Our second-year engineering students work in pairs at the pool, where they drive a small vehicle and study the data it brings back.
We need a design for a mini underwater exploration drone, driven from the pool's edge through a cable.

1. We need 16 a year. It must be a cheap product.
2. Our teaching workshop makes small one-off parts, and students assemble them with hand tools. There is no money for moulds.
3. It works down to 3 m, in chlorinated pools and now and then in sea water.
4. It goes ahead and astern, turns on the spot, dives and climbs, on 10 m of cable. It should reach 0.3 m/s ahead and 0.2 m/s up or down, and stay within 15 degrees of level at that vertical speed.
5. With the controls released it lies within 3 degrees of level and rises slowly by itself. Students must be able to reset this at the poolside for fresh or sea water.
6. A 12 V battery with a 15 A fuse stays ashore, as do the hand controls, which are a separate job. The drives together must draw less than 15 A, even if all are jammed.
7. It records pressure, temperature and light for at least 4 hours, using the Arduino Uno R3 boards we teach on (68.6 x 53.3 mm). Recording must start and stop without opening anything sealed. Allow for at least 0.3 kg of instruments, housing included.
8. It fits a storage crate 430 x 330 x 260 mm inside, with the long cable coiled separately, and weighs no more than 2.5 kg without that cable.
9. Students will lift it out by its cable and stand it on the deck without a cradle.
10. A failed drive or a damaged cable is exchanged at the poolside with hand tools and no soldering.

---

**What the pool asks for**

Three metres of water is 0.3 bar, so the seals matter more than the strength. The vehicle must weigh almost exactly what it displaces, with its lift above its weight. The largest everyday load is being hauled out by the cable, about 22 N plus the weight of any water still inside. Thrust is only a few newtons.

**A frame that is allowed to flood**

One sealed hull is the first option. To float 2.2 kg it would be about 110 mm in diameter and 230 mm long. Every motor wire would pass through it, and one bad seal would drown everything.

An open pipe frame with its ends sealed is the second option. Its 1,732 mm of pipe, with a 17 mm bore, encloses 0.39 litres, or 3.9 N of lift. That lift would hang on 32 cemented joints made by students.

I let the frame flood instead. It is 20 x 1.5 PVC pipe in stock solvent fittings, with small vents and drains, so a leaking joint changes nothing. The rails stand 160 mm apart, which leaves room for an 80 mm instrument box with connectors beside it.

**Three drives, and where they push**

Going ahead and turning takes two drives, and depth takes a third. A fourth would allow a balanced vertical pair, but four motors jammed at 4.9 A draw 19.6 A. Three draw 14.7 A at 12 V.

The side drives sit on the rear posts, turned 20 degrees with their propellers inward. This costs 6% of forward thrust. It lengthens the turning lever from 111 to about 124 mm, measured to an estimated centre of mass 149 mm aft of the front posts.

The vertical drive belongs over that centre, but the instrument box is there. With its propeller kept below the top rails, its cable boss would end 2 mm above the lid, with no room for the leads to bend. I carry it on a bridge, with its shaft 52 mm ahead of that centre, and accept some pitching.

**Motors with two wires each**

Brushless motors would need three wires each, or controllers under water. I use sealed, brushed bilge-pump cartridges, which reverse with a simple switch and are exchanged whole.

Each propeller is 55 mm across with 35 mm pitch. I estimate 5 N at 3,150 rpm and 0.036 N m, where the motor is rated at 0.05. The shaft power is 0.036 x 330 = 12 W, against an ideal 5 W for 5 N through that disc, so the estimate is plausible. There is no gearbox, and the motor's two bronze bushes carry the shaft. The same figures apply to all three axes. The vertical drive has its stronger direction set for diving.

A stock stainless saddle holds each 40 mm barrel over a rubber sleeve, squeezed from 1.5 to 1.2 mm. Its screws pull against steel sleeve nuts as long as the pipe is thick, so they cannot crush the pipe. Thrust at mid-post gives 5 x 138 / 4 = 173 N mm, or 0.5 MPa.

**Floating level, and staying so**

Two foam floats ride on the top rails. Each displaces 0.315 litres at 150 kg/m3, which gives 2.6 N of net lift. Steel rods in the front stubs and washers on two bolts through the tray put weight low down. I estimate 0.08 N of spare lift in fresh water, with buoyancy acting 20.5 mm above the weight.

Each washer weighs 0.07 N in water, and twelve can be added; sea water needs about eight. Those eight sit 94 mm ahead of the centre of mass and tip it about 6 degrees nose down, until the floats are slid about 10 mm forward. Sliding the floats 22 mm forward or 12 mm aft corrects pitch.

The cable would pull the vehicle down if left bare. It weighs 80 g/m and displaces 38.5, so small floats lifting 10.4 g are glued on every 250 mm.

**A dry box that students need not open**

The Uno, a 9 V block and a small logger board fit a stock IP68 enclosure, 160 x 80 x 55 mm. A printed housing would need its own proven seal. At 3 m the 3 mm floor sees about 0.62 x 0.03 MPa x (72 / 3)² = 11 MPa.

The box rests with its front corners on the tray and two cleats on the rear tube, which tilts it 17 degrees. No cable enters it. Inside the line of its seal, only the pressure port and the temperature probe pass through the lid, each on an O-ring; the light cell looks through it. A magnet snapped into a clip outside closes a reed switch and starts the logger.

**Making sixteen a year**

With no moulds, moulded parts are bought as stock items. Pipes are sawn, and drilled where needed. Floats and brass parts are turned, which keeps them round. The polypropylene tray is laser cut flat and bowed hot, so it has one simple curve. Cleats, clip, carrier, lamp holder, propeller guards and clamp are filament printed; the clip and the clamp's upper half are laid so that their loads run along the layers. The propellers and the sensor block are printed in resin. Wetted screws, nuts, washers and straps are 316 stainless.

**The cable as a lifting rope**

A V-clamp under the rear tube squeezes a rubber boot onto the 7 mm cable. The flooded frame holds up to 5 N of water until it drains, so lifting puts 27 x 138 / 4 = 932 N mm into the tube, or 2.5 MPa. Ahead of the clamp the jacket ends in potting, and six cores run to three sealed sockets tied to the tray. Each motor's leads follow the frame to a latching plug.

**Putting it together, and taking it apart**

The bottom runs are cemented first, with the rear tube and its clamp between them. The cable end, posts, bridge and tray follow. Then come the drives, already in their guards, and the plugs, the top rails with their floats, the closed box and the trim weights.

A drive comes off with its plug, two saddle screws and the ties on its leads, which are cut and replaced. Spare cartridges need their plugs crimped on, and their rubber sleeves and guards fitted, beforehand, and a spare cable needs its boot, potting and sockets. The cable comes off with two clamp screws, the ties of its three sockets and the box's front tie, once the plugs are out. Three releasable ties free the box.

**Check against the brief**

- **Cost:** not costed; parts and hours must be priced, and a price ceiling asked for, before release.
- **Workshop:** met for moulds; no part needs a mould of our own. Its lathe, laser cutter and printers are to be confirmed.
- **Depth, 3 m:** to be tested. The shaft seals and the box are both rated to 3 m, with no reserve, and the lid has two added seals. Life in pool and sea water is also to be tested.
- **Speed ahead:** to be tested. A solid plate of the vehicle's outline, plus the whole cable dragged broadside, would take about 9 N at 0.3 m/s, against 9.4 N available with bare propellers. Their guards may cost more than the 0.4 N between, and thrust falls under way; if it is too slow, the propellers or the cable must change. Thrust astern is lower. Turning on the spot is also to be tested.
- **Vertical speed and pitch:** to be tested. I estimate 1.6 N at 0.2 m/s. Over 52 mm, against 21.8 N x 20.5 mm of righting moment, that tips it 11 degrees, of the 15 allowed. Full thrust tips it 36, so the vertical drive's speed controller must be set to half for diving. Climbing uses the weaker direction.
- **Rest attitude and lift:** to be tested. I estimate within 1.5 degrees and rising; each unit is trimmed in water.
- **Current:** not yet shown, even with a limit in the hand controls; the drives take 6.6 A running. Without it, three jammed motors draw 14.7 A at 12.0 V, but about 15.6 A at the 12.7 V of a freshly charged battery. So the vertical drive's speed controller is set to hold its motor to 4 A, and to switch it off after 2 s at that limit: 2 x 5.2 + 4 = 14.4 A. That is 4% under 15 A on unmeasured stall currents; if cold motors draw more, the side drives need limits too. The hand controls have to be built to this setting.
- **Logging:** 0.55 Ah / 0.085 A is 6.5 hours nominal. I expect 5 to 6, to be tested down to the regulator's cut-off. The magnet should start and stop it from outside, with 7 mT at the reed switch where 2 close it; the reed isn't in the model yet.
- **Instruments:** met, about 0.4 kg with the housing (0.31 kg in bought parts alone) against 0.3 kg. Anything more needs more flotation.
- **Size:** met, 385 x 298 x 236 mm with the cable boot and first cable float, inside 430 x 330 x 260 mm.
- **Mass:** met. My starting budget was 1.9 kg; the parts add up to about 2.22 kg, or 2.32 kg with twelve more washers, against 2.5 kg.
- **Lifting:** the clamp should hold about 200 N, to be tested.
- **Standing on deck:** to be tested. It stands on two bolt heads and the clamp's cap, with the mesh 4 mm and the box's front tie 1.9 mm clear before it sags; I expect less than 3 mm of sag at the bolts, and so less than 1.7 mm at that tie.
- **Poolside exchange:** met for tools and soldering; the time is to be tested.

Each propeller turns in a fixed guard, since a bare one would be in reach of the hands that hold the vehicle. A printed ABS duct is cemented to the motor's barrel, and two screws hold a grille over its open end. The gaps are under 6 mm wide and at least 11 mm from the blades, so no finger reaches them; each printed grille must be gauged, as its slots are drawn at 5.9 mm. A 4 mm hole lets a key through to the propeller's set screw. The guards are about 70% open and cost some thrust, so speed and trim have to be tested with them on. No drive runs without its grille.

design.py (build123d, millimetres) builds the pieces and their assembly, and ends with product, the parts list, where each made piece names the folder of its shop programs. Its other words: bodies: what moves as one, the first standing still; joins: how the copies of a body hold; joints: a tree, each at 0 in the pose drawn; cables: drawn only; order: each copy with the way it comes from, and how far; show: about six seconds of the product at work; in_place: wound, tied or threaded where it sits; yearly: how many are made in a year; spec: the ratings, loads, sizes and flows of such a product; drives: what moves each axis; tools: tool points with their payload; balances: it walks, flies, swims or balances. Part 1 of 3:

FILE: design.py
"""A small tethered underwater vehicle with a flooded pipe frame, three thrusters and a sealed data logger."""

from math import acos, asin, atan, atan2, cos, degrees, hypot, pi, radians, sin, sqrt, tan

from build123d import *

# x runs aft from the front posts, y to starboard, z up.
# Rated for pool depth, 3 m: that is the limit of the thrusters' shaft seals and of the sensor box.
# All wetted screws, nuts, washers and straps are A4 (316), for pool and sea water.

# Pipe and fittings: EN 1452 PVC-U 20 x 1.5, with ISO 727 solvent sockets
PIPE_D, PIPE_WALL = 20, 1.5
FITTING_D, FITTING_BORE = 25, 17
SOCKET_D, SOCKET_DEPTH, SOCKET_STOP = 20.1, 16, 11
FITTING_REACH = SOCKET_STOP + SOCKET_DEPTH
ELBOW_BEND = 10
LEAD_IN = 0.6
VENT_D, VENT_FROM_END = 4, 23  # the frame floods and drains through these

# Frame, between pipe axes
WIDTH, HEIGHT = 160, 160
BRIDGE_X, POST_X = 66, 200
TAIL_X = POST_X + BRIDGE_X
BRIDGE_HEIGHT = 96
TOP_RAIL_L = POST_X - 2 * SOCKET_STOP
BOTTOM_RAIL_L = POST_X - BRIDGE_X - 2 * SOCKET_STOP
STUB_L = BRIDGE_X - 2 * SOCKET_STOP
POST_L = HEIGHT - 2 * SOCKET_STOP
BRIDGE_POST_L = BRIDGE_HEIGHT - 2 * SOCKET_STOP
CROSS_L = WIDTH - 2 * SOCKET_STOP
RAIL_MIDDLE = (BRIDGE_X + POST_X) / 2

# Buoyancy: 2.22 kg with leads, 2.24 litres with the frame flooded. On its neutral tether it keeps 0.08 N of lift in fresh water,
# so it rises when the drives stop. Buoyancy acts 20.5 above the weight, and it lies level within 1.5 degrees.
# The vertical thruster stands on the bridge, 52 ahead of both, so it dives nose down and climbs nose up, and levels out when the switch is let go:
# by 11 degrees at the 1.6 N that a heave of 0.2 m/s takes, and by 36 at the full 5 N.

# Fixed ballast, screwed into the front stubs beside the tray's ties. The same hole drains the rear stubs
BALLAST_D, BALLAST_L, BALLAST_X, BALLAST_HOLE = 12, 30, 26, 10
BALLAST_SCREW_L, BALLAST_TAP_DEPTH, BALLAST_DRILL_DEPTH = 6, 6, 8

# Trim weights: two stacks of washers under wing nuts, set by hand on the finished vehicle. A washer weighs 0.07 N in water.
# Those under the mesh stay on; of the others, eight can come off and twelve more go on (sea water takes eight)
TRIM_D, TRIM_HOLE, TRIM_T, TRIM_BACKING, TRIM_STACK = 30, 5.3, 1.5, 3, 4
TRIM_COLUMN, TRIM_BARS, TRIM_BOLT_L = 7, (-4.5, 4.5), 30
TRIM_HEAD_D, TRIM_HEAD_H, TRIM_HEAD_FLAT = 9.5, 2.75, 3.8  # ISO 7380 M5
WING_NUT_SPAN, WING_NUT_H, WING_NUT_T, WING_NUT_BOSS = 26, 13, 2.3, (11, 8, 6.5)  # DIN 315 M5; the boss's foot, top and height

# Floats
FLOAT_L, FLOAT_D, FLOAT_END_D, FLOAT_EDGE, FLOAT_X = 100, 75, 48, 9, 105
FLOAT_BORE = PIPE_D + 0.5  # slides freely, 22 forward and 12 aft, for pitch trim; a releasable tie at each end keeps it where it is set
SEAM_W, SEAM_DEPTH, MARK_D, MARK_DEPTH = 0.8, 0.4, 11, 0.7

# Screw holes
M3, M3_CORE, M3_CLEAR = 3, 2.5, 3.4
M4, M4_CLEAR, M5 = 4, 4.5, 5
M4_FLATS, M4_NUT_H, M4_HEAD_D, M4_HEAD_H = 7, 3.2, 8, 3.1  # ISO 4032, ISO 7045
M6, M6_FLATS, M6_NUT_H = 6, 10, 5.2  # ISO 4032
INSERT_D, INSERT_L = 5, 8  # knurled brass insert, M4
GLUE_PLAY, PRINT_PLAY = 0.1, 0.4  # on a diameter, for a bond in a machined and in a printed seat
SMALL_PILOT = 2.3  # for ST2.9 tapping screws
DRILL_POINT = 0.3  # height of a 118 degree point, in diameters

# Thruster: the sealed motor cartridge of a bilge pump, bought and exchanged whole.
# z runs toward the propeller from the middle of the saddle, y along the pipe that carries it
TOE = 20  # the side thrusters are turned about their posts, propellers inward
NOSE_Z, NOSE_D, NOSE_EDGE = 29, 27, 1.5
CONE_Z, BARREL_D = 15, 40
FLANGE_Z, FLANGE_D, FLANGE_T = -11, 51, 4.5
SPIGOT_D = 47
O_RING_CORD, O_RING_GAP, LAND_T = 2.5, 2.8, 1
CAP_Z = FLANGE_Z - FLANGE_T - O_RING_GAP - LAND_T
DRUM_D, DRUM_END = 55, -38
LUG_W, LUG_H = 5, 1
DOME_D, DOME_END_D, DOME_END = 49, 42, -46
CAP_ROOM_D, CAP_ROOM_END, MOTOR_GAP = 31, -43.5, 0.6
WING_SPAN, WING_T, WING_ROOT, WING_END, WING_R = 82, 4, -37, -56, 6
WAIST_SPAN, WAIST_Z, WAIST_T = 50, -51, 6.5
GLAND_D, GLAND_END_D, GLAND_END, GLAND_BORE, POTTING_L = 10, 8.5, -58, 5.5, 10
LEAD_D, LEAD_PITCH = 2, 2.2  # 0.75 mm2

# The cartridge's motor, size 545, from the front of its can
MOTOR_Z, MOTOR_D, MOTOR_L, CAN_T = 14, 35.8, 50, 1.2
SHELL_END = MOTOR_Z - MOTOR_L
BOSS_D, BOSS_H, REAR_BOSS_H, BOSS_ROOM_D = 13, 4.5, 2.5, 13.5
BUSH_D, BUSH_L, PLATE_T = 8, 4.5, 3
MAGNET_T, MAGNET_L, MAGNET_ARC = 4.5, 28, 130
STACK_Z, STACK_D, STACK_L, POLES = -20, 23.6, 22, 5
WINDING_D, WINDING_L = 19, 32
COMMUTATOR_Z, COMMUTATOR_D, COMMUTATOR_L = -42, 8, 7
BRUSH_W, BRUSH_L = 4, 9
TAB_X, TAB_L = 11.8, 6
SUPPRESSOR_R, CHOKE_ANGLE, CHOKE_D, CHOKE_L, CAPACITOR = 13, 55, 3.5, 8, (2.5, 4, 5)
SHAFT_D, SHAFT_L, SHAFT_FLAT, SHAFT_HOLE = 3.175, 20.5, 1.2, 4
SEAL_SEAT, SEAL_W, SEAL_GRIP = 10, 4, 0.2
SEAL_Z = MOTOR_Z + BOSS_H

# Shaft adapter and propeller
COLLAR_D, COLLAR_L, COLLAR_BORE, COLLAR_DEPTH = 9, 7, 3.2, 5
ADAPTER_Z = MOTOR_Z + SHAFT_L - COLLAR_DEPTH  # its set screw lets it be set clear of the nose
SET_SCREW_Z, SET_SCREW_L = 3, 3
STUD_L, RELIEF_D, RELIEF_W = 9.5, 3, 1.6
PROP_Z = ADAPTER_Z + COLLAR_L
PROP_D, PROP_PITCH, BLADES, BLADE_Z = 55, 35, 3, 3.5
HUB_D, SKIRT_L, SKIRT_BORE, SPINNER_D, SPINNER_Z, HUB_TIP = 12.5, 5, 9.4, 8, 9, 16.5
BLADE_SECTIONS = [(0.17, 7, 2.4), (0.35, 11.5, 2), (0.55, 15.5, 1.7), (0.72, 16, 1.4), (0.87, 13, 1.2), (0.96, 8, 1.1), (0.995, 3.5, 1)]  # share of the radius, chord, thickness

# Propeller guard: a duct with a ribbed intake, cemented to the barrel beside the saddle, and a grille over its end.
# No gap is 6 wide, and none is nearer than 11 to a blade
GUARD_T, GUARD_BORE, GUARD_Z, GUARD_SEAT_Z, GUARD_DUCT_Z, GUARD_END = 1.6, 59, 11, 20, 26, 55
GUARD_RIBS, GUARD_KEY_HOLE, GUARD_SCREWS, GUARD_BOSS_L = 26, 4, 66, 10
GRILLE_T, GRILLE_GAP, GRILLE_SLOTS = 2.5, 5.9, 3

# Saddle: a stock two-hole strap for 1 1/4 inch pipe (42.4), over a rubber sleeve on the barrel.
# Its feet lie on the pipe, and each screw (1 N m, with thread locker) draws its foot onto the end of a steel sleeve nut that passes through both walls:
# the screws' preload stays in steel. The rubber's squeeze, 0.6 in all, alone sets the strap's pull: about 40 N and 125 MPa in each foot,
# and 100 N of grip along the barrel against 5 N of thrust.
SADDLE_BORE, SADDLE_T, SADDLE_W, SADDLE_L, SADDLE_BEND, SADDLE_CLIP = 42.4, 1, 20, 92, 2, 4
SADDLE_HOLES, SADDLE_HOLE_D, SADDLE_BOLT_L = 72, 4.3, 12
SLEEVE_NUT_D, SLEEVE_NUT_L, SLEEVE_NUT_DEPTH, SLEEVE_NUT_HOLE = 6, PIPE_D, 17.5, 6.2
SLEEVE_NUT_HEAD, SLEEVE_NUT_HEAD_T, SLEEVE_NUT_KEY = 12, 1.5, 3
RIB_H, RIB_R = 1.4, 5.5
SLEEVE_BORE, SLEEVE_T = BARREL_D - 0.5, 1.5  # stretched on
SLEEVE_SQUEEZED = (SADDLE_BORE - BARREL_D) / 2
THRUSTER_OFFSET = (PIPE_D + BARREL_D) / 2 + SLEEVE_SQUEEZED

# Tray: a stiff bow of mesh that lies against the bottom fittings. On deck the vehicle stands on the heads of the two trim bolts and on the tether clamp's cap,
# with mesh and ties clear of the floor. The bolts bring 12 N into the bow: 2.6 MPa and under 3 of sag, even with its edges free to spread.
TRAY_T, TRAY_R, TRAY_BORDER = 3, 190, 2
MESH_PITCH, MESH_HOLE, MESH_ROWS, MESH_COLUMNS, MESH_X = 8, 6, 24, 33, -1
TRAY_MID_R = TRAY_R + TRAY_T / 2
TRAY_W = (MESH_ROWS - 1) * MESH_PITCH + MESH_HOLE + 2 * TRAY_BORDER
TRAY_L = (MESH_COLUMNS - 1) * MESH_PITCH + MESH_HOLE + 2 * TRAY_BORDER
TRAY_X = MESH_X + (MESH_COLUMNS - 1) * MESH_PITCH / 2
TRAY_TOUCH = asin(WIDTH / 2 / (TRAY_R - FITTING_D / 2))

# Cable ties, placed by the mesh columns that they pass through
TIE_W, TIE_T, TIE_HEAD = 3.6, 1.2, (6.4, 4.6, 6.2)
TRAY_TIE_COLUMNS, BOX_TIE_COLUMN = (4, 13, 21, 29), 19
LEAD_TIE_X, POST_TIE_HEIGHT = 140, 21

# Sensor box: a stock sealed enclosure, from the middle of its underside, the sensor end toward +x
BOX_L, BOX_W, BOX_R, BASE_H, LID_H = 160, 80, 8, 40, 15
BOX_H = BASE_H + LID_H
BOX_TILT, BOX_DRAFT = 17, 1
BAND_H, BAND_STEP, BASE_EDGE, LID_EDGE = 4.5, 1, 1, 2
FLOOR_T, LID_T = 3, 3  # at 3 m, 0.3 bar bends the floor at 11 MPa and the lid at 12, even with their edges free to turn
MOUNT_D, MOUNT_Z, MOUNT_X, MOUNT_Y = 7, 11, 69, 15  # four bosses on its floor
SEAL_INSET, SEAL_NOTCH, SEAL_OUTER_R, SEAL_INNER_R = 3, 13, 6.5, 6
TONGUE_W, TONGUE_H, GROOVE_W, GROOVE_DEPTH, GASKET_D = 1.4, 1.7, 2.9, 4, 3  # the cord is squeezed by 23%, and fills 77% of its room
LID_WALL = 6
CORNERS = [(i * (BOX_L / 2 - BOX_R), j * (BOX_W / 2 - BOX_R)) for i in (-1, 1) for j in (-1, 1)]
COLLARS_D, COLLARS_L, SCREW_ROOM = 6.4, 2.5, 12  # of the moulded-in inserts
WELL_D, WELL_DEPTH, LID_SCREW_HEAD, LID_SCREW_L = 11, 7, 10, 16

# Two cleats under the box straddle the rear tube; heights from the tube's axis
CLEAT_L, CLEAT_W, CLEAT_Y, CLEAT_LIP, CLEAT_TOP = 22, 14, 27, 4, 14
TUNNEL_W, TUNNEL_H, TUNNEL_R = TIE_W + 1, TIE_T + 0.6, 4

# Sensors in the lid. Only port and probe pass through it, each with an M6 stem, a nut in the sensor block, and a collar that closes a recess
# with an O-ring 6 x 1.5 in it: squeezed by 20%, it fills 69% of its room
BLOCK_X, BLOCK_PLAY = 44, 0.3
BLOCK_H = LID_H - LID_T
NUT_SEAT = BLOCK_H - 2
STEM_L, STEM_PLAIN, STEM_HOLE, STEM_COLLAR_D = 11, 4, 6.1, 12
STEM_CORD, RECESS_D, RECESS_DEPTH = 1.5, 10, 1.2
PORT_AT, PORT_H, PORT_BORE = (60, 11), 5, 3.2
PORT_KEY, PORT_KEY_DEPTH, PORT_PILOT, PORT_PILOT_DEPTH = 4, 3, 4.1, 4
PRESSURE_W, PRESSURE_H, NIPPLE_L = 8, 4, 6
POTTING_D, POTTING_H = 13, NUT_SEAT - M6_NUT_H
LIGHT_AT, LIGHT_D, LIGHT_H, LIGHT_LEGS = (66, -2), 11, 2.5, 6
LIGHT_GAP = 0.5  # under the lid, so that the block seats first
LIGHT_Z = BOX_H - LID_T - LIGHT_GAP - LIGHT_H
PROBE_AT, PROBE_D, PROBE_OUT, PROBE_FLATS, PROBE_COLLAR_T, PROBE_HEX_H = (57, -13), 5, 7, 8, 1, 3.5  # like the port, two diameters from the block's edges
STEMS_AT = (PORT_AT, PROBE_AT)

# Two lamps shine through the clear lid from a holder under it
LAMP_X, LAMP_PITCH, LAMP_D, LAMP_LEGS = -68, 14, 5, 2.5
LAMPS_AT = [(LAMP_X, side * LAMP_PITCH / 2) for side in (-1, 1)]
HOLDER_W, HOLDER_H = 9, 8
LAMP_Z = BOX_H - LID_T - HOLDER_H - 1
PIN_D, PIN_PITCH, PIN_END = 0.6, 1.5, BASE_H - 2

# Carrier, controller, battery and logger board
CARRIER_T, CARRIER_PLAY, PILOT_DEPTH = 3, 1.1, 8.7
CARRIER_SCREWS = [(-MOUNT_X, MOUNT_Y), (MOUNT_X, -MOUNT_Y)]
CARRIER_WELL_D, CARRIER_WELL_DEPTH = 6.4, 1.6
DECK_Z = MOUNT_Z + CARRIER_T
STANDOFF_D, STANDOFF_H = 6.5, 5
UNO_AT, UNO_L, UNO_W, PCB_T = (-18, -19), 68.6, 53.3, 1.6  # Arduino Uno R3
UNO_HOLES = [(14, 2.5), (66, 7.6), (66, 35.6), (15.2, 50.8)]  # three screws and a peg
USB_AT, USB_BODY, USB_MOUTH = (1.7, 38.1), (16, 12, 11), (9, 8.5, 7.8)  # USB type B
USB_ELBOW, USB_C = (14, 15, 19), (8.4, 2.6, 6.5)
HEADER_PITCH, HEADER_H = 2.54, 8.5
HEADERS = {"power": (27.9, 2.5, 8), "analogue": (50.8, 2.5, 6), "upper digital": (18.8, 50.8, 10), "lower digital": (45.7, 50.8, 8)}  # first pin, pins

# One plug spans the power and analogue headers. Two keys blank unused sockets, so that it goes in neither shifted nor turned round
JUMPERS = [("power", 4), ("power", 5)] + [("analogue", pin) for pin in range(6)]  # 5 V, ground, A0 to A5
HEADER_KEYS = (3, 6)  # of the power header: 3.3 V and the second ground
PLUG_WAYS, PLUG_W, PLUG_H, PLUG_PIN, PLUG_PIN_L, WIRE_D = 15, 5, 7, 0.64, 6, 1.2
GRIP = 0.04  # of a spring contact on its pin
BATTERY_AT, BATTERY_W, BATTERY_T, BATTERY_L, BATTERY_CLIP = (-72.5, -6), 26.5, 17.5, 46.2, 5.5  # IEC 6LR61
BATTERY_R, SNAP_D, SNAP_PITCH = 2.2, 5.8, 12.7
BAY_WALL, BAY_H, BAY_PLAY = 1.8, 4, 0.4
LOGGER_AT, LOGGER_L, LOGGER_W = (-19, -31), 80, 28
LOGGER_SCREWS, LOGGER_SCREW_Y, LOGGER_HOLE = 70, -2, 3.2
PILLAR_W, PILLAR_T, PILLAR_H = 7, 8, 16
KEY_H = BOX_H - LID_T - 1 - DECK_Z  # the front pillar holds a reversed lid 11 up, clear of the board, where the screws at that end can't catch
KEY_W = 5  # above PILLAR_H that pillar is narrower, and passes the board's transistor
PH, XH, JST_Y = (2, 4.5, 8), (2.5, 5.8, 9.8), 9.5  # JST PH and XH: pitch, width, height with the plug in
JST = {"controller": (-24, 8, PH), "sensors": (-2.5, 8, XH), "battery": (13, 2, PH), "lamps": (22.5, 4, PH)}  # place along the logger board, poles, series

# The logger runs only while a rod magnet sits in a clip on the box's port wall, alongside the reed switch and centred on it.
# At 17 from the reed it gives 7 mT along it, where 2 close it
REED_AT = (-17, 2)
KEY_D, KEY_L = 6, 20
CLIP_BACK, CLIP_RIB, CLIP_ARM, CLIP_GRIP, CLIP_CATCH, CLIP_LUG = 1.2, 3, 1.2, 12, 0.3, 2
KEY_Y = CLIP_BACK + CLIP_RIB + KEY_D / 2

# Each motor's leads end in a keyed, latching plug. Its socket is tied to a lengthwise bar of the mesh, between box and rail, open from above
CONNECTORS_AT = ((24, -7), (24, 7), (15, 7))  # port, starboard, vertical: the column and the bar of its tie
CONNECTOR_W, CONNECTOR_H, CONNECTOR_R, CONNECTOR_WALL, CONNECTOR_PLAY, CONNECTOR_PITCH = 14, 11, 4, 1.5, 0.1, 5
MOTOR_PLUG_L, NOSE_L, TETHER_SOCKET_L, CONNECTOR_TIE_Z = 14, 14, 34, 24
LATCH_W, LATCH_T, LATCH_RAMP, LATCH_CATCH, LATCH_Z = 5, 1.4, 0.9, 0.7, 6

# The tether is clamped under the middle of the rear tube; places along it are measured aft from that tube's axis
TETHER_D, CORE_D, CORE_CIRCLE, TETHER_DROP = 7, 1.8, 4.8, 21
ANCHOR_D, CLAMP_W, CLAMP_FRONT, CLAMP_L, ANCHOR_H = 26, 36, -2, 24, 12
CLAMP_MIDDLE, CLAMP_END = CLAMP_FRONT + CLAMP_L / 2, CLAMP_FRONT + CLAMP_L
CLAMP_SCREWS, CLAMP_SCREW_L, CLAMP_SEAT, CLAMP_FLOOR = 24, 20, 11, 4  # the heads bear CLAMP_SEAT under the split, the nuts CLAMP_FLOOR over it

# Two V-grooves close to a square 1 smaller than the rubber boot, which then holds the jacket to about 200 N; the vehicle weighs 22 N.
# Behind them the boot tapers, and keeps the bend at 3 diameters or more. Ahead of them its flange and the potted end are a second stop.
CLAMP_FLATS = 10
BOOT_D, BOOT_TIP_D, BOOT_TAPER, BOOT_FLANGE_D, BOOT_FLANGE_T = 11, 8.6, 42, 15, 3
BOOT_FRONT, BOOT_END = CLAMP_FRONT - BOOT_FLANGE_T, CLAMP_END + BOOT_TAPER
CUP_D, CUP_WALL, CUP_L, JACKET_COVER = 12, 1, 20, 8
CUP_MOUTH = BOOT_FRONT - CUP_L
JACKET_END = CUP_MOUTH + JACKET_COVER

# The tether weighs 80 g/m and displaces 38.5. A float that lifts 10.4 g is glued on every 250, so that any length paid out is neutral.
# Only the first of the forty lies on the length that is drawn
BEAD_D, BEAD_L, BEAD_EDGE, BEAD_RISE = 24, 32, 6, 68
TETHER_BEND, TETHER_END = 30, 95  # it curves up toward the surface; heights from the clamp

# Heights, from the heads of the trim bolts
TILT = radians(BOX_TILT)
TRIM_LEAN = TRIM_BARS[1] * MESH_PITCH / TRAY_MID_R
TRIM_UNDER = -TRAY_R - TRAY_T - TRIM_BACKING * TRIM_T
TRAY_AXIS_Z = (TRIM_HEAD_H - TRIM_UNDER) * cos(TRIM_LEAN) + TRIM_HEAD_FLAT / 2 * sin(TRIM_LEAN)
RAIL_Z = TRAY_AXIS_Z - (TRAY_R - FITTING_D / 2) * cos(TRAY_TOUCH)
TOP_Z, BRIDGE_Z, THRUSTER_Z = RAIL_Z + HEIGHT, RAIL_Z + BRIDGE_HEIGHT, RAIL_Z + HEIGHT / 2
CLAMP_CAP_H = round(RAIL_Z - TETHER_DROP, 1)

# The box lies with its cleats on the rear tube and its front corners on the tray
FOOT_OFFSET = (BOX_R - BAND_STEP - BASE_H * tan(radians(BOX_DRAFT)) - BASE_EDGE) * cos(pi / 4)
FOOT_X, FOOT_Y = BOX_L / 2 - BOX_R + FOOT_OFFSET, BOX_W / 2 - BOX_R + FOOT_OFFSET
FOOT_Z = TRAY_AXIS_Z - sqrt(TRAY_R**2 - FOOT_Y**2)
CLEAT_X = (RAIL_Z + CLEAT_TOP * cos(TILT) - FOOT_Z) / sin(TILT) - FOOT_X
BOX_X = TAIL_X - CLEAT_TOP * sin(TILT) - CLEAT_X * cos(TILT)
BOX_Z = FOOT_Z + FOOT_X * sin(TILT)

UP = (Align.CENTER, Align.CENTER, Align.MIN)
DOWN = (Align.CENTER, Align.CENTER, Align.MAX)


def section(*points):
    """Half section (radius, z) of a round piece."""
    with BuildSketch(Plane.XZ) as sketch:
        with BuildLine():
            Polyline(*points, close=True)
        make_face()
    return sketch.sketch


def drilling(d, depth, z=0, way=-1):
    """Half section of a blind hole that starts at z and ends in the drill's point."""
    return section((0, z), (d / 2, z), (d / 2, z + way * depth), (0, z + way * (depth + DRILL_POINT * d)))


def row(count, pitch):
    return [(k - (count - 1) / 2) * pitch for k in range(count)]


# ---------------------------------------------------------------- frame

def vent_pair(length, side):
    return [(side, way * (length / 2 - VENT_FROM_END), VENT_D) for way in (-1, 1)]


# Each pipe lies along z about its middle: length, and holes through one wall as (degrees from x, z, diameter).
BOLT_HOLES = [(side, z, SLEEVE_NUT_HOLE) for z in row(2, SADDLE_HOLES) for side in (0, 180)]
PIPES = {
    "Top rail": (TOP_RAIL_L, vent_pair(TOP_RAIL_L, 0)),
    "Bottom rail": (BOTTOM_RAIL_L, [(0, 0, VENT_D)]),
    "Stub": (STUB_L, [(0, BALLAST_X + BALLAST_HOLE - BRIDGE_X / 2, M3_CLEAR)]),
    "Front post": (POST_L, []),
    "Rear post": (POST_L, BOLT_HOLES),
    "Bridge post": (BRIDGE_POST_L, []),
    "Bridge tube": (CROSS_L, BOLT_HOLES + vent_pair(CROSS_L, 90)),
    "Rear tube": (CROSS_L, vent_pair(CROSS_L, 0)),
}


def pipe(length, holes):
    with BuildPart() as part:
        with BuildSketch():
            Circle(PIPE_D / 2)
            Circle(PIPE_D / 2 - PIPE_WALL, mode=Mode.SUBTRACT)
        extrude(amount=length / 2, both=True)
        for side, z, d in holes:
            with Locations(Location((0, 0, z), (0, 0, side)) * Rot(0, 90, 0)):
                Cylinder(d / 2, PIPE_D, align=UP, mode=Mode.SUBTRACT)
    return part.part


def make_top_rail():
    return pipe(*PIPES["Top rail"])


def make_bottom_rail():
    return pipe(*PIPES["Bottom rail"])


def make_stub():
    return pipe(*PIPES["Stub"])


def make_front_post():
    return pipe(*PIPES["Front post"])


def make_rear_post():
    return pipe(*PIPES["Rear post"])


def make_bridge_post():
    return pipe(*PIPES["Bridge post"])


def make_bridge_tube():
    return pipe(*PIPES["Bridge tube"])


def make_rear_tube():
    return pipe(*PIPES["Rear tube"])


def socket_room():
    """The room for a pipe's end, along z from a fitting's centre."""
    r = SOCKET_D / 2
    with BuildPart() as room:
        revolve(section((0, SOCKET_STOP), (r, SOCKET_STOP), (r, FITTING_REACH - LEAD_IN), (r + LEAD_IN, FITTING_REACH), (0, FITTING_REACH)))
    return room.part


def elbow_body(d):
    """Two legs, along x and z, and the short bend between them."""
    with BuildPart() as body:
        with BuildSketch(Plane.XY.offset(ELBOW_BEND)):
            Circle(d / 2)
            with Locations((ELBOW_BEND, 0)):
                Rectangle(d, 2 * d, align=(Align.MIN, Align.CENTER), mode=Mode.SUBTRACT)
        revolve(axis=Axis((ELBOW_BEND, 0, ELBOW_BEND), (0, -1, 0)), revolution_arc=90)
        with Locations(Pos(0, 0, ELBOW_BEND), Location((ELBOW_BEND, 0, 0), (0, 90, 0))):
            Cylinder(d / 2, FITTING_REACH - ELBOW_BEND, align=UP)
    return body.part


def make_elbow():
    with BuildPart() as elbow:
        add(elbow_body(FITTING_D))
        add(elbow_body(FITTING_BORE), mode=Mode.SUBTRACT)
        with Locations(Rot(0, 0, 0), Rot(0, 90, 0)):
            add(socket_room(), mode=Mode.SUBTRACT)
    return elbow.part


def make_tee():
    """The run lies along x, the branch points up."""
    with BuildPart() as tee:
        for d, mode in ((FITTING_D, Mode.ADD), (FITTING_BORE, Mode.SUBTRACT)):
            Cylinder(d / 2, 2 * FITTING_REACH, rotation=(0, 90, 0), mode=mode)
            Cylinder(d / 2 - 0.1, FITTING_REACH, align=UP, mode=mode)
        with Locations(Rot(0, -90, 0), Rot(0, 0, 0), Rot(0, 90, 0)):
            add(socket_room(), mode=Mode.SUBTRACT)
    return tee.part


def make_ballast_rod():
    with BuildPart() as rod:
        Cylinder(BALLAST_D / 2, BALLAST_L)
        with Locations(Location((BALLAST_D / 2, 0, BALLAST_HOLE), (0, 90, 0))):
            Cylinder(M3 / 2, BALLAST_TAP_DEPTH, align=DOWN, mode=Mode.SUBTRACT)
            add(revolve(drilling(M3_CORE, BALLAST_DRILL_DEPTH), mode=Mode.PRIVATE), mode=Mode.SUBTRACT)
    return rod.part


def float_outline():
    """The whole lengthwise section, without the bore."""
    with BuildSketch(Plane.XZ) as sketch:
        with BuildLine():
            port, starboard = (ThreePointArc((side * FLOAT_END_D / 2, FLOAT_L / 2), (side * FLOAT_D / 2, 0), (side * FLOAT_END_D / 2, -FLOAT_L / 2)) for side in (-1, 1))
            Line(port @ 0, starboard @ 0)
            Line(port @ 1, starboard @ 1)
        make_face()
        fillet(sketch.vertices(), FLOAT_EDGE)
    return sketch.sketch


def make_float():
    r, half = FLOAT_BORE / 2, FLOAT_L / 2
    with BuildPart() as part:
        revolve(split(float_outline(), Plane.YZ, mode=Mode.PRIVATE))
        revolve(section((0, -half), (r + LEAD_IN, -half), (r, LEAD_IN - half), (r, half - LEAD_IN), (r + LEAD_IN, half), (0, half)), mode=Mode.SUBTRACT)
        with BuildSketch(Plane.XZ):
            Rectangle(2 * FLOAT_D, 2 * FLOAT_L)
            add(offset(Plane.XZ.to_local_coords(float_outline()), -SEAM_DEPTH, mode=Mode.PRIVATE), mode=Mode.SUBTRACT)
        extrude(amount=SEAM_W / 2, both=True, mode=Mode.SUBTRACT)
        with Locations(Location((0, FLOAT_D / 2 - MARK_DEPTH, 0), (-90, 0, 0))):
            Cylinder(MARK_D / 2, 2 * MARK_DEPTH, align=UP, mode=Mode.SUBTRACT)
    return part.part


def make_trim_washer():
    with BuildPart() as washer:
        Cylinder(TRIM_D / 2, TRIM_T, align=UP)
        Hole(TRIM_HOLE / 2)
    return washer.part


def mesh_angle(bars):
    """Angle from the tray's keel to a place so many mesh pitches across it."""
    return bars * MESH_PITCH / TRAY_MID_R


def mesh_x(column):
    return MESH_X + column * MESH_PITCH


def make_tray():
    """Bowed about the x axis, and hanging below it."""
    half = degrees(TRAY_W / 2 / TRAY_MID_R)
    with BuildPart() as tray:
        with BuildSketch(Plane.YZ):
            with BuildLine():
                inner = CenterArc((0, 0), TRAY_R, 270 - half, 2 * half)
                outer = CenterArc((0, 0), TRAY_R + TRAY_T, 270 - half, 2 * half)
                Line(inner @ 0, outer @ 0)
                Line(inner @ 1, outer @ 1)
            make_face()
        extrude(amount=TRAY_L / 2, both=True)
        with Locations(*[Rot(degrees(mesh_angle(bars)), 0, 0) * Pos(x, 0, -TRAY_MID_R) for bars in row(MESH_ROWS, 1) for x in row(MESH_COLUMNS, MESH_PITCH)]):
            Box(MESH_HOLE, MESH_HOLE, 2 * TRAY_T, mode=Mode.SUBTRACT)
    return tray.part


# ---------------------------------------------------------------- thruster

def shell_section():
    shoulder, land = FLANGE_Z - FLANGE_T, CAP_Z + LAND_T
    with BuildSketch(Plane.XZ) as sketch:
        with BuildLine():
            Polyline(
                (SHAFT_HOLE / 2, NOSE_Z), (NOSE_D / 2, NOSE_Z), (BARREL_D / 2, CONE_Z), (BARREL_D / 2, FLANGE_Z),
                (FLANGE_D / 2 - LEAD_IN, FLANGE_Z), (FLANGE_D / 2, FLANGE_Z - LEAD_IN), (FLANGE_D / 2, shoulder), (SPIGOT_D / 2, shoulder),
                (SPIGOT_D / 2, land), (FLANGE_D / 2, land), (FLANGE_D / 2, CAP_Z), (SPIGOT_D / 2, CAP_Z),
                (SPIGOT_D / 2, SHELL_END + LEAD_IN), (SPIGOT_D / 2 - LEAD_IN, SHELL_END),
                (MOTOR_D / 2 + LEAD_IN, SHELL_END), (MOTOR_D / 2, SHELL_END + LEAD_IN), (MOTOR_D / 2, MOTOR_Z),
                (BOSS_ROOM_D / 2, MOTOR_Z), (BOSS_ROOM_D / 2, SEAL_Z), (SEAL_SEAT / 2, SEAL_Z), (SEAL_SEAT / 2, SEAL_Z + SEAL_W),
                (SHAFT_HOLE / 2, SEAL_Z + SEAL_W), close=True)
        make_face()
        fillet(sketch.vertices().group_by(Axis.Y)[-1].sort_by(Axis.X)[-1], NOSE_EDGE)
    return sketch.sketch


def make_thruster_shell():
    """The front half of the cartridge's moulded case: nose, barrel, grooved flange and spigot."""
    with BuildPart() as shell:
        revolve(shell_section())
    return shell.part


def cap_bar():
    """The waisted bar across the cap, and the two thinner wings at its ends."""
    half = WAIST_SPAN / 2
    with BuildPart() as waist:
        with BuildSketch(Plane.YZ):
            with BuildLine():
                Polyline((-half, WING_END), (-half, WING_ROOT), (half, WING_ROOT), (half, WING_END))
                ThreePointArc((half, WING_END), (0, WAIST_Z), (-half, WING_END))
            make_face()
        extrude(amount=WAIST_T / 2, both=True)
        fillet(waist.faces().filter_by(Axis.X).edges(), WING_T / 4)
    with BuildPart() as bar:
        with BuildSketch(Plane.YZ):
            with Locations((0, (WING_ROOT + WING_END) / 2)):
                RectangleRounded(WING_SPAN, WING_ROOT - WING_END, WING_R)
        extrude(amount=WING_T / 2, both=True)
        fillet(bar.faces().filter_by(Axis.X).edges(), WING_T / 4)
        Box(WAIST_T, WAIST_SPAN, -2 * WING_END, align=DOWN, mode=Mode.SUBTRACT)
        add(waist.part)
    return bar.part


def make_thruster_cap():
    """The rear half of the case, which the cartridge's maker welds on: drum with four lugs, dome, winged bar and the boss for the leads."""
    bore = SPIGOT_D / 2
    with BuildPart() as cap:
        add(cap_bar())
        with BuildSketch(Plane.XY.offset(CAP_Z)):
            Circle(DRUM_D / 2)
            with PolarLocations(DRUM_D / 2 - LUG_H, 4):
                RectangleRounded(4 * LUG_H, LUG_W + 1, 1.5 * LUG_H)
        extrude(amount=DRUM_END - CAP_Z)
        with BuildSketch(Plane.XZ) as dome:
            with BuildLine():
                Polyline((0, DRUM_END), (DOME_D / 2, DRUM_END), (DOME_END_D / 2, DOME_END), (GLAND_D / 2, DOME_END), (GLAND_END_D / 2, GLAND_END), (0, GLAND_END), close=True)
            make_face()
            fillet(dome.vertices().sort_by(Axis.X)[-2], WING_T / 2)
        revolve()
        revolve(section((0, CAP_Z), (bore, CAP_Z), (bore, SHELL_END), (MOTOR_D / 2 + MOTOR_GAP, SHELL_END),
                        (MOTOR_D / 2 + MOTOR_GAP, SHELL_END - MOTOR_GAP), (CAP_ROOM_D / 2, SHELL_END - MOTOR_GAP), (CAP_ROOM_D / 2, CAP_ROOM_END),
                        (GLAND_BORE / 2 + 2, CAP_ROOM_END), (GLAND_BORE / 2, CAP_ROOM_END - 2), (0, CAP_ROOM_END - 2)), mode=Mode.SUBTRACT)
        with Locations((0, 0, GLAND_END)):  # the potting lies on a floor that the two leads fit closely
            Cylinder(GLAND_BORE / 2, POTTING_L, align=UP, mode=Mode.SUBTRACT)
            with GridLocations(LEAD_PITCH, 0, 2, 1):
                Cylinder(LEAD_D / 2 + 0.02, CAP_ROOM_END - GLAND_END, align=UP, mode=Mode.SUBTRACT)
    return cap.part


def make_lead_potting():
    with BuildPart() as potting:
        with BuildSketch():
            Circle(GLAND_BORE / 2 - 0.02)
            with GridLocations(LEAD_PITCH, 0, 2, 1):
                Circle(LEAD_D / 2 + 0.02, mode=Mode.SUBTRACT)
        extrude(amount=POTTING_L)
    return potting.part


def make_o_ring():
    """It comes on the cartridge, in the flange's groove, to seal it in a pump's body. Here it lies idle."""
    with BuildPart() as ring:
        Torus((SPIGOT_D + O_RING_CORD) / 2, O_RING_CORD / 2)
    return ring.part


def make_lip_seal():
    """The lip faces the water, at +z."""
    r, outer = SHAFT_D / 2, (SEAL_SEAT + SEAL_GRIP) / 2
    with BuildPart() as seal:
        revolve(section((r + 0.6, 0), (outer - 0.3, 0), (outer, 0.3), (outer, SEAL_W - 0.3), (outer - 0.3, SEAL_W), (outer - 1, SEAL_W), (outer - 1, 1.2),
                        (r + 1.3, 1.2), (r + 1.2, SEAL_W - 0.4), (r + 0.4, SEAL_W - 0.4), (r - 0.04, SEAL_W - 1.1)))
    return seal.part


def make_motor_can():
    with BuildPart() as can:
        Cylinder(MOTOR_D / 2, MOTOR_L, align=DOWN)
        fillet(can.edges().group_by(Axis.Z)[-1], 0.9)
        Cylinder(BOSS_D / 2, BOSS_H, align=UP)
        with Locations((0, 0, -CAN_T)):
            Cylinder(MOTOR_D / 2 - CAN_T, MOTOR_L, align=DOWN, mode=Mode.SUBTRACT)
            Cylinder(BUSH_D / 2, BUSH_L, align=UP, mode=Mode.SUBTRACT)
        Cylinder(SHAFT_HOLE / 2, BOSS_H, align=UP, mode=Mode.SUBTRACT)
    return can.part


def make_motor_magnet():
    with BuildPart() as magnet:
        with BuildSketch(Plane.XZ.rotated((0, 0, -MAGNET_ARC / 2))):
            with Locations((MOTOR_D / 2 - CAN_T - MAGNET_T / 2, STACK_Z)):
                Rectangle(MAGNET_T, MAGNET_L)
        revolve(revolution_arc=MAGNET_ARC)
    return magnet.part


def make_motor_bush():
    with BuildPart() as bush:
        Cylinder(BUSH_D / 2, BUSH_L, align=UP)
        Cylinder(SHAFT_D / 2 + 0.02, BUSH_L, align=UP, mode=Mode.SUBTRACT)
    return bush.part


def make_motor_end_plate():
    """Carries the rear bush, the two brush guides and the terminals. Each brush has a choke in its lead and 4.7 nF to the can"""
    inside = PLATE_T - MOTOR_L
    guide_x = COMMUTATOR_D / 2 + BRUSH_L / 2 + 2
    with BuildPart() as plate:
        with Locations((0, 0, inside)):
            Cylinder(MOTOR_D / 2 - CAN_T, PLATE_T, align=DOWN)
            Cylinder(BOSS_D / 2, PLATE_T + REAR_BOSS_H, align=DOWN)
            Cylinder(BUSH_D / 2, BUSH_L, align=DOWN, mode=Mode.SUBTRACT)
            with GridLocations(2 * guide_x, 0, 2, 1):
                Box(BRUSH_L, BRUSH_W + 2, COMMUTATOR_Z - inside + BRUSH_W / 2 + 1, align=UP)
            with PolarLocations(SUPPRESSOR_R, 2, CHOKE_ANGLE):
                Cylinder(CHOKE_D / 2, CHOKE_L, align=UP)
            with PolarLocations(SUPPRESSOR_R, 2, -CHOKE_ANGLE):
                Box(*CAPACITOR, align=UP)
        with Locations((0, 0, COMMUTATOR_Z)):
            Box(COMMUTATOR_D + 2 * BRUSH_L, BRUSH_W, BRUSH_W, mode=Mode.SUBTRACT)
        with Locations((-TAB_X, 0, -MOTOR_L), (TAB_X, 0, -MOTOR_L)):
            Box(0.5, 3.6, TAB_L, align=DOWN)
    return plate.part


def make_motor_brush():
    with BuildPart() as brush:
        with Locations(((COMMUTATOR_D + BRUSH_L) / 2 - 0.25, 0, COMMUTATOR_Z)):
            Box(BRUSH_L + 0.5, BRUSH_W, BRUSH_W)
        with Locations((0, 0, COMMUTATOR_Z)):
            Cylinder(COMMUTATOR_D / 2 + 0.02, BRUSH_W, mode=Mode.SUBTRACT)
    return brush.part


def armature_stack():
    with BuildPart() as stack:
        with BuildSketch(Plane.XY.offset(STACK_Z)):
            Circle(STACK_D / 2)
            Circle(WINDING_D / 2 + 0.5, mode=Mode.SUBTRACT)
            with PolarLocations(STACK_D / 2, POLES, 180 / POLES):
                Rectangle(6, 2, mode=Mode.SUBTRACT)
            with PolarLocations(STACK_D / 4 - 0.4, POLES):
                Rectangle(STACK_D / 2 - 0.8, 3)
            Circle(BUSH_D / 2)
        extrude(amount=STACK_L / 2, both=True)
    return stack.part


def make_motor_rotor():
    """Stainless shaft with its flat, five-pole stack, commutator and a thrust washer at each bush."""
    with BuildPart() as rotor:
        with Locations((0, 0, SHAFT_L)):
            Cylinder(SHAFT_D / 2, SHAFT_L + MOTOR_L + 1, align=DOWN)
        chamfer(rotor.edges().group_by(Axis.Z)[-1], 0.3)
        with Locations((SHAFT_FLAT + SHAFT_D / 2, 0, SHAFT_L)):
            Box(SHAFT_D, SHAFT_D, COLLAR_DEPTH + 1, align=DOWN, mode=Mode.SUBTRACT)
        add(armature_stack())
        with Locations((0, 0, COMMUTATOR_Z)):
            Cylinder(COMMUTATOR_D / 2, COMMUTATOR_L)
        with Locations((0, 0, -CAN_T - 0.35), (0, 0, PLATE_T - MOTOR_L + 0.35)):
            Cylinder(BUSH_D / 2 - 0.5, 0.6)
    return rotor.part


def make_motor_winding():
    with BuildPart() as winding:
        with Locations((0, 0, STACK_Z)):
            Cylinder(WINDING_D / 2, WINDING_L)
        fillet(winding.edges().filter_by(GeomType.CIRCLE), 3)
        with Locations((0, 0, STACK_Z)):
            Cylinder(BUSH_D / 2 - 0.5, WINDING_L, mode=Mode.SUBTRACT)
        add(armature_stack(), mode=Mode.SUBTRACT)
    return winding.part


def make_shaft_adapter():
    """Collar for the motor's 3.175 shaft, with an M3 set screw hole and an M4 stud"""
    end, edge = COLLAR_L + STUD_L, LEAD_IN / 2
    with BuildPart() as adapter:
        revolve(section((0, 0), (COLLAR_D / 2 - edge, 0), (COLLAR_D / 2, edge), (COLLAR_D / 2, COLLAR_L - edge), (COLLAR_D / 2 - edge, COLLAR_L), (RELIEF_D / 2, COLLAR_L),
                        (RELIEF_D / 2, COLLAR_L + RELIEF_W), (M4 / 2, COLLAR_L + RELIEF_W), (M4 / 2, end - LEAD_IN), (M4 / 2 - LEAD_IN, end), (0, end)))
        revolve(drilling(COLLAR_BORE, COLLAR_DEPTH, way=1), mode=Mode.SUBTRACT)
        Cone(COLLAR_BORE / 2 + edge, COLLAR_BORE / 2, edge, align=UP, mode=Mode.SUBTRACT)
        with Locations(Location((0, 0, SET_SCREW_Z), (0, 90, 0))):
            Cylinder(M3 / 2, COLLAR_D, align=UP, mode=Mode.SUBTRACT)
    return adapter.part


def blade():
    """One right-handed blade along x, of constant pitch."""
    with BuildPart() as part:
        for share, chord, thickness in BLADE_SECTIONS:
            r = share * PROP_D / 2
            with BuildSketch(Plane.YZ.offset(r)):
                with Locations((0, BLADE_Z)):
                    SlotOverall(chord, thickness, rotation=degrees(atan(PROP_PITCH / (2 * pi * r))))
        loft()
    return part.part


def make_propeller():
    """Bonded over the M4 insert on the adapter, at z = 0, with the notch of its skirt over the set screw, which takes both off the shaft."""
    with BuildPart() as propeller:
        with BuildSketch(Plane.XZ):
            with BuildLine():
                Polyline((0, HUB_TIP), (0, -SKIRT_L), (HUB_D / 2, -SKIRT_L), (HUB_D / 2, BLADE_Z))
                Spline((HUB_D / 2, BLADE_Z), (SPINNER_D / 2, SPINNER_Z), (0, HUB_TIP), tangents=[(0, 1), (-1, 0)])
            make_face()
        revolve()
        with PolarLocations(0, BLADES):
            add(blade())
        Cylinder(SKIRT_BORE / 2, SKIRT_L, align=DOWN, mode=Mode.SUBTRACT)
        Cylinder((INSERT_D + GLUE_PLAY) / 2, INSERT_L, align=UP, mode=Mode.SUBTRACT)
        Cylinder(M4_CLEAR / 2, STUD_L + 1, align=UP, mode=Mode.SUBTRACT)
        with BuildSketch(Plane.YZ):
            with Locations((0, SET_SCREW_Z - COLLAR_L - M3_CLEAR / 2)):
                SlotCenterToCenter(M3_CLEAR, M3_CLEAR, rotation=90)
        extrude(amount=HUB_D, mode=Mode.SUBTRACT)
    return propeller.part


def make_propeller_guard():
    """The nose's cone centres it on the barrel. A key reaches the set screw through the hole in its wall, once the propeller is turned to it"""
    bore, wall = (BARREL_D + PRINT_PLAY) / 2, (GUARD_BORE + GUARD_T) / 2
    seat = BARREL_D / 2 - (GUARD_SEAT_Z - CONE_Z) * (BARREL_D - NOSE_D) / 2 / (NOSE_Z - CONE_Z) + 0.02
    inner, outer = wall - GUARD_T / 2, wall + GUARD_T / 2
    with BuildPart() as rib:
        with BuildSketch(Plane.XZ):
            Polygon((bore + GUARD_T / 2, GUARD_Z + 0.5), (wall, GUARD_DUCT_Z - 2), (wall, GUARD_DUCT_Z + 3), (bore, CONE_Z + 2), align=None)
        extrude(amount=GUARD_T / 2, both=True)
    with BuildPart() as guard:
        revolve(section((bore, GUARD_Z), (bore, CONE_Z), (seat, GUARD_SEAT_Z), (seat + GUARD_T, GUARD_SEAT_Z), (bore + GUARD_T, CONE_Z), (bore + GUARD_T, GUARD_Z)))
        with PolarLocations(0, GUARD_RIBS):
            add(rib.part)
        revolve(section((inner, GUARD_DUCT_Z), (outer, GUARD_DUCT_Z), (outer, GUARD_END), (inner, GUARD_END)))
        with Locations(*[(0, y, GUARD_END) for y in row(2, GUARD_SCREWS)]):
            Cylinder(STANDOFF_D / 2, GUARD_BOSS_L, align=DOWN)
            Cylinder(SMALL_PILOT / 2, PILOT_DEPTH, align=DOWN, mode=Mode.SUBTRACT)
        with Locations(Location((0, 0, ADAPTER_Z + SET_SCREW_Z), (0, 90, 0))):
            Cylinder(GUARD_KEY_HOLE / 2, GUARD_BORE, align=UP, mode=Mode.SUBTRACT)
    return guard.part


def make_guard_grille():
    """Rings on six spokes; its solid middle lies in the shadow of the hub"""
    with BuildPart() as grille:
        with BuildSketch():
            Circle(GUARD_BORE / 2 + GUARD_T)
            for k in range(GRILLE_SLOTS):
                r = GUARD_BORE / 2 - k * (GRILLE_GAP + GUARD_T)
                Circle(r, mode=Mode.SUBTRACT)
                Circle(r - GRILLE_GAP)
            with PolarLocations(0, 3):
                Rectangle(GUARD_BORE + GUARD_T, GUARD_T)
            with GridLocations(0, GUARD_SCREWS, 1, 2):
                Circle(STANDOFF_D / 2)
                Circle(M3_CLEAR / 2, mode=Mode.SUBTRACT)
        extrude(amount=GRILLE_T)
    return grille.part


def make_saddle_sleeve():
    with BuildPart() as sleeve:
        Cylinder(SLEEVE_BORE / 2 + SLEEVE_T, SADDLE_W)
        Hole(SLEEVE_BORE / 2)
    return sleeve.part


def make_saddle():
    """The feet face the pipe, at -x. A pressed rib runs round the bow, and fades out toward the legs."""
    r, t, foot = SADDLE_BORE / 2, SADDLE_T, PIPE_D / 2 - THRUSTER_OFFSET
    fade = RIB_H + t / 4
    with BuildPart() as rib:
        with Locations((fade, 0, 0)):
            Torus(r + t + RIB_H - fade - RIB_R, RIB_R)
        Cylinder(r + t / 2, SADDLE_W, mode=Mode.SUBTRACT)
    with BuildPart() as saddle:
        with BuildSketch() as side:
            with BuildLine():
                Polyline((0, r), (foot, r), (foot, SADDLE_L / 2), (foot + t, SADDLE_L / 2), (foot + t, r + t), (0, r + t))
                CenterArc((0, 0), r, 0, 90)
                CenterArc((0, 0), r + t, 0, 90)
                Line((r, 0), (r + t, 0))
            make_face()
            fillet(side.vertices().sort_by_distance((foot + t, r + t))[0], SADDLE_BEND)
            fillet(side.vertices().sort_by_distance((foot, r))[0], SADDLE_BEND + t)
            mirror(about=Plane.XZ)
        extrude(amount=SADDLE_W / 2, both=True)
        chamfer([e for e in saddle.edges().filter_by(Axis.X) if abs(e.center().Y) > SADDLE_HOLES / 2], SADDLE_CLIP)
        add(split(rib.part, Plane.YZ, mode=Mode.PRIVATE))
        with Locations((fade, 0, 0)):
            Torus(r + t + RIB_H - fade - RIB_R, RIB_R - t, mode=Mode.SUBTRACT)
        with BuildSketch(Plane.YZ):
            with GridLocations(SADDLE_HOLES, 0, 2, 1):
                Circle(SADDLE_HOLE_D / 2)
        extrude(amount=foot, mode=Mode.SUBTRACT)
    return saddle.part


# ---------------------------------------------------------------- sensor box

def seal_corners(grow):
    """The seal's line, moved outward by grow, as corners (x, y, radius), anticlockwise. It passes inside the four screws."""
    x, y = BOX_L / 2 - SEAL_INSET + grow, BOX_W / 2 - SEAL_INSET + grow
    quarter = [(x, y - SEAL_NOTCH, SEAL_OUTER_R + grow), (x - SEAL_NOTCH, y - SEAL_NOTCH, SEAL_INNER_R - grow), (x - SEAL_NOTCH, y, SEAL_OUTER_R + grow)]
    half = quarter + [(-a, b, r) for a, b, r in reversed(quarter)]
    return half + [(-a, -b, r) for a, b, r in half]


def seal_outline(grow, z=0):
    with BuildSketch(Plane.XY.offset(z)) as sketch:
        with BuildLine():
            Polyline(*[corner[:2] for corner in seal_corners(grow)], close=True)
        make_face()
        for x, y, r in seal_corners(grow):
            fillet(sketch.vertices().sort_by_distance((x, y))[0], r)
    return sketch.sketch


def seal_band(width, z=0):
    return seal_outline(width / 2, z) - seal_outline(-width / 2, z)


LID_ROOM = SEAL_INSET - LID_WALL


def lid_insert_section(bore):
    """Two knurled collars, with a waist that the plastic fills."""
    outer, waist = COLLARS_D / 2, INSERT_D / 2
    return section((bore, 0), (outer, 0), (outer, -COLLARS_L), (waist, -COLLARS_L), (waist, COLLARS_L - INSERT_L), (outer, COLLARS_L - INSERT_L), (outer, -INSERT_L), (bore, -INSERT_L))


def make_lid_insert():
    with BuildPart() as insert:
        revolve(lid_insert_section(M4 / 2))
    return insert.part


def make_box_base():
    """Moulded round its four inserts."""
    slope = tan(radians(BOX_DRAFT))
    with BuildPart() as base:
        with BuildSketch(Plane.XY.offset(BASE_H)):
            RectangleRounded(BOX_L - 2 * BAND_STEP, BOX_W - 2 * BAND_STEP, BOX_R - BAND_STEP)
        extrude(amount=-BASE_H, taper=BOX_DRAFT)
        chamfer(base.edges().group_by(Axis.Z)[0], BASE_EDGE)
        with BuildSketch(Plane.XY.offset(BASE_H)):
            RectangleRounded(BOX_L, BOX_W, BOX_R)
        extrude(amount=-BAND_H)
        loft([seal_outline(-TONGUE_W / 2 - (BASE_H - z) * slope, z) for z in (FLOOR_T, BASE_H)], ruled=True, mode=Mode.SUBTRACT)
        extrude(seal_band(TONGUE_W, BASE_H), TONGUE_H, dir=(0, 0, 1))
        with GridLocations(2 * MOUNT_X, 2 * MOUNT_Y, 2, 2):
            Cylinder(MOUNT_D / 2, MOUNT_Z, align=UP)
            with Locations((0, 0, MOUNT_Z)):
                Cylinder(SMALL_PILOT / 2, PILOT_DEPTH, align=DOWN, mode=Mode.SUBTRACT)
        with Locations(*[(*at, BASE_H) for at in CORNERS]):
            add(revolve(lid_insert_section(0), mode=Mode.PRIVATE), mode=Mode.SUBTRACT)
            Cylinder(M4_CLEAR / 2, SCREW_ROOM, align=DOWN, mode=Mode.SUBTRACT)
    return base.part


def make_box_lid():
    """The enclosure's own clear lid, which its supplier drills and counterbores for the port and the probe."""
    with BuildPart() as lid:
        with BuildSketch():
            RectangleRounded(BOX_L, BOX_W, BOX_R)
        extrude(amount=LID_H, taper=BOX_DRAFT)
        fillet(lid.edges().group_by(Axis.Z)[-1], LID_EDGE)
        extrude(seal_outline(LID_ROOM), LID_H - LID_T, dir=(0, 0, 1), mode=Mode.SUBTRACT)
        extrude(seal_band(GROOVE_W), GROOVE_DEPTH, dir=(0, 0, 1), mode=Mode.SUBTRACT)
        with Locations(Plane.XY.offset(LID_H)):
            with Locations(*CORNERS):
                CounterBoreHole(M4_CLEAR / 2, WELL_D / 2, WELL_DEPTH)
            with Locations(*STEMS_AT):
                CounterBoreHole(STEM_HOLE / 2, RECESS_D / 2, RECESS_DEPTH)
    return lid.part


def make_gasket():
    """An endless cord of solid silicone, which water pressure seats harder. It is wider than the lid's groove, and stays in it"""
    line = seal_outline(0).wire()
    with BuildPart() as gasket:
        with BuildSketch(Plane(line @ 0, z_dir=line % 0)):
            Circle(GASKET_D / 2)
        sweep(path=line)
    return gasket.part

def cleat_bridge():
    """What the tie bears on, as circles (x, z, radius): the cleat's two lips and the corners of its tunnel."""
    x, z = CLEAT_L / 2 - TUNNEL_R, CLEAT_TOP - TUNNEL_H - TUNNEL_R
    return [(CLEAT_L / 2, CLEAT_LIP, 0), (x, z, TUNNEL_R), (-x, z, TUNNEL_R), (-CLEAT_L / 2, CLEAT_LIP, 0)]


def make_box_cleat():
    """Cemented under the box. Its seat on the rear tube stops the box fore and aft, and a tie through its tunnel holds it down"""
    with BuildPart() as cleat:
        with Locations((0, 0, CLEAT_LIP)):
            Box(CLEAT_L, CLEAT_W, CLEAT_TOP - CLEAT_LIP, align=UP)
        with BuildSketch(Plane.XZ):
            Rectangle(2 * CLEAT_L, 4 * CLEAT_TOP)
            RectangleRounded(CLEAT_L, 2 * (CLEAT_TOP - TUNNEL_H), TUNNEL_R, mode=Mode.SUBTRACT)
        extrude(amount=TUNNEL_W / 2, both=True, mode=Mode.SUBTRACT)
        with Locations((0, 0, -PRINT_PLAY / 2)):
            Cylinder((PIPE_D + PRINT_PLAY) / 2, CLEAT_W, rotation=(90, 0, 0), mode=Mode.SUBTRACT)
    return cleat.part


def make_key_clip():
    """Cemented to the box at y = 0. Two arms snap over half of the magnet, which lies along z on a rib between two lugs; a finger lifts its free end"""
    r, end, half = KEY_D / 2, KEY_L / 2 + PRINT_PLAY / 2, KEY_D / 2 + CLIP_ARM
    mouth, seat, length = r - CLIP_CATCH, KEY_Y - r, 2 * (end + CLIP_LUG + CLIP_ARM)
    with BuildPart() as clip:
        with BuildSketch(Plane.XY.offset(-length / 2)):
            Rectangle(2 * half, KEY_Y + r, align=(Align.CENTER, Align.MIN))
            Rectangle(KEY_D, KEY_Y, align=(Align.CENTER, Align.MIN), mode=Mode.SUBTRACT)
            with Locations((0, KEY_Y)):
                Circle(r, mode=Mode.SUBTRACT)
                Polygon((mouth, 0), (mouth, r - 1.2), (r + CLIP_CATCH, r), (-r - CLIP_CATCH, r), (-mouth, r - 1.2), (-mouth, 0), align=None, mode=Mode.SUBTRACT)
        extrude(amount=CLIP_GRIP)
        Box(2 * half, CLIP_BACK, length, align=(Align.CENTER, Align.MIN, Align.CENTER))
        with BuildSketch(Plane.YZ):
            lug = [(seat, end), (seat + CLIP_LUG, end + CLIP_LUG), (seat + CLIP_LUG, length / 2), (0, length / 2)]
            Polygon(*lug, *[(y, -z) for y, z in reversed(lug)], align=None)
        extrude(amount=r / 2, both=True)
    return clip.part


def make_key_magnet():
    with BuildPart() as magnet:
        Cylinder(KEY_D / 2, KEY_L)
        chamfer(magnet.edges().filter_by(GeomType.CIRCLE), 0.2)
    return magnet.part


def make_sensor_block():
    """The black bed of the three sensors; port and probe draw it against the lid."""
    with BuildPart() as block:
        extrude(seal_outline(LID_ROOM - BLOCK_PLAY), BLOCK_H, dir=(0, 0, 1))
        split(bisect_by=Plane.YZ.offset(BLOCK_X))
        with Locations(*STEMS_AT):
            Cylinder((M6 + PRINT_PLAY) / 2, BLOCK_H, align=UP, mode=Mode.SUBTRACT)
        with BuildSketch():  # keeps the nuts from turning
            with Locations(*STEMS_AT):
                RegularPolygon((M6_FLATS + PRINT_PLAY) / 2, 6, major_radius=False)
        extrude(amount=NUT_SEAT, mode=Mode.SUBTRACT)
        with Locations(PORT_AT):
            Cylinder(POTTING_D / 2, POTTING_H, align=UP, mode=Mode.SUBTRACT)
        with Locations((*LIGHT_AT, BLOCK_H)):
            Cylinder((LIGHT_D + PRINT_PLAY) / 2, LIGHT_H + LIGHT_GAP, align=DOWN, mode=Mode.SUBTRACT)
            with GridLocations(0, LIGHT_LEGS, 1, 2):
                Cylinder(1, BLOCK_H, align=DOWN, mode=Mode.SUBTRACT)
    return block.part


def make_pressure_port():
    """A hexagon key in its mouth draws the head down on the lid, at z = 0, with 0.5 N m. The M6 stem holds the sensor's nipple in its bore."""
    r, head = PORT_BORE / 2, STEM_COLLAR_D / 2
    with BuildPart() as port:
        revolve(section((r, PORT_H), (head - 2 * LEAD_IN, PORT_H), (head, PORT_H - 2 * LEAD_IN), (head, 0), (M6 / 2, 0),
                        (M6 / 2, LEAD_IN - STEM_L), (M6 / 2 - LEAD_IN, -STEM_L), (r, -STEM_L)))
        revolve(drilling(PORT_PILOT, PORT_PILOT_DEPTH, PORT_H), mode=Mode.SUBTRACT)
        with BuildSketch(Plane.XY.offset(PORT_H)):
            RegularPolygon(PORT_KEY / 2, 6, major_radius=False)
        extrude(amount=-PORT_KEY_DEPTH, mode=Mode.SUBTRACT)
    return port.part


def make_stem_o_ring():
    with BuildPart() as ring:
        Torus((M6 + STEM_CORD) / 2, STEM_CORD / 2)
    return ring.part


def make_pressure_sensor():
    with BuildPart() as sensor:
        Box(PRESSURE_W, PRESSURE_W, PRESSURE_H, align=DOWN)
        Cylinder((PORT_BORE - GLUE_PLAY) / 2, NIPPLE_L, align=UP)
        with Locations((0, 0, NIPPLE_L)):
            Cylinder(0.5, NIPPLE_L, align=DOWN, mode=Mode.SUBTRACT)
        with GridLocations(0, PIN_PITCH, 1, 3):
            Cylinder(PIN_D / 2, BOX_H - STEM_L - PIN_END, align=DOWN)
    return sensor.part


def make_sensor_potting():
    """Poured with the lid upside down. It beds the pressure sensor and the stem's end, as a second seal behind the nipple's bond"""
    with BuildPart() as potting:
        Cylinder(POTTING_D / 2 - 0.02, POTTING_H, align=UP)
        Box(PRESSURE_W, PRESSURE_W, PRESSURE_H, align=UP, mode=Mode.SUBTRACT)
        Cylinder(M6 / 2, POTTING_H, align=UP, mode=Mode.SUBTRACT)
    return potting.part


def make_light_cell():
    with BuildPart() as cell:
        Cylinder(LIGHT_D / 2, LIGHT_H, align=UP)
        with GridLocations(0, LIGHT_LEGS, 1, 2):
            Cylinder(PIN_D / 2, LIGHT_Z - PIN_END, align=DOWN)
    return cell.part


def make_temperature_probe():
    """A closed steel housing, whose collar bears on the lid at z = 0. Like the port it takes 0.5 N m, which puts 10 MPa under its nut."""
    with BuildPart() as probe:
        Cylinder(PROBE_D / 2, PROBE_OUT, align=UP)
        fillet(probe.edges().group_by(Axis.Z)[-1], 2)
        Cylinder(M6 / 2, STEM_L, align=DOWN)
        chamfer(probe.edges().group_by(Axis.Z)[0], LEAD_IN)
        Cylinder(STEM_COLLAR_D / 2, PROBE_COLLAR_T, align=UP)
        with BuildSketch():
            RegularPolygon(PROBE_FLATS / 2, 6, major_radius=False)
        extrude(amount=PROBE_HEX_H)
        with GridLocations(0, PIN_PITCH, 1, 3):
            Cylinder(PIN_D / 2, BOX_H - PIN_END, align=DOWN)
    return probe.part


def make_lamp_holder():
    """Bonded under the lid, at z = 0; the lamps go in from below, up to their flanges"""
    with BuildPart() as holder:
        with BuildSketch():
            SlotCenterToCenter(LAMP_PITCH, HOLDER_W, rotation=90)
            with GridLocations(0, LAMP_PITCH, 1, 2):
                Circle((LAMP_D + PRINT_PLAY / 2) / 2, mode=Mode.SUBTRACT)
        extrude(amount=-HOLDER_H)
    return holder.part


def make_lamp():
    with BuildPart() as lamp:
        Cylinder(LAMP_D / 2, 8.6, align=UP)
        fillet(lamp.edges().group_by(Axis.Z)[-1], LAMP_D / 2 - 0.1)
        Cylinder(2.9, 1, align=UP)
        Box(3, 0.5, 4, align=DOWN)
    return lamp.part
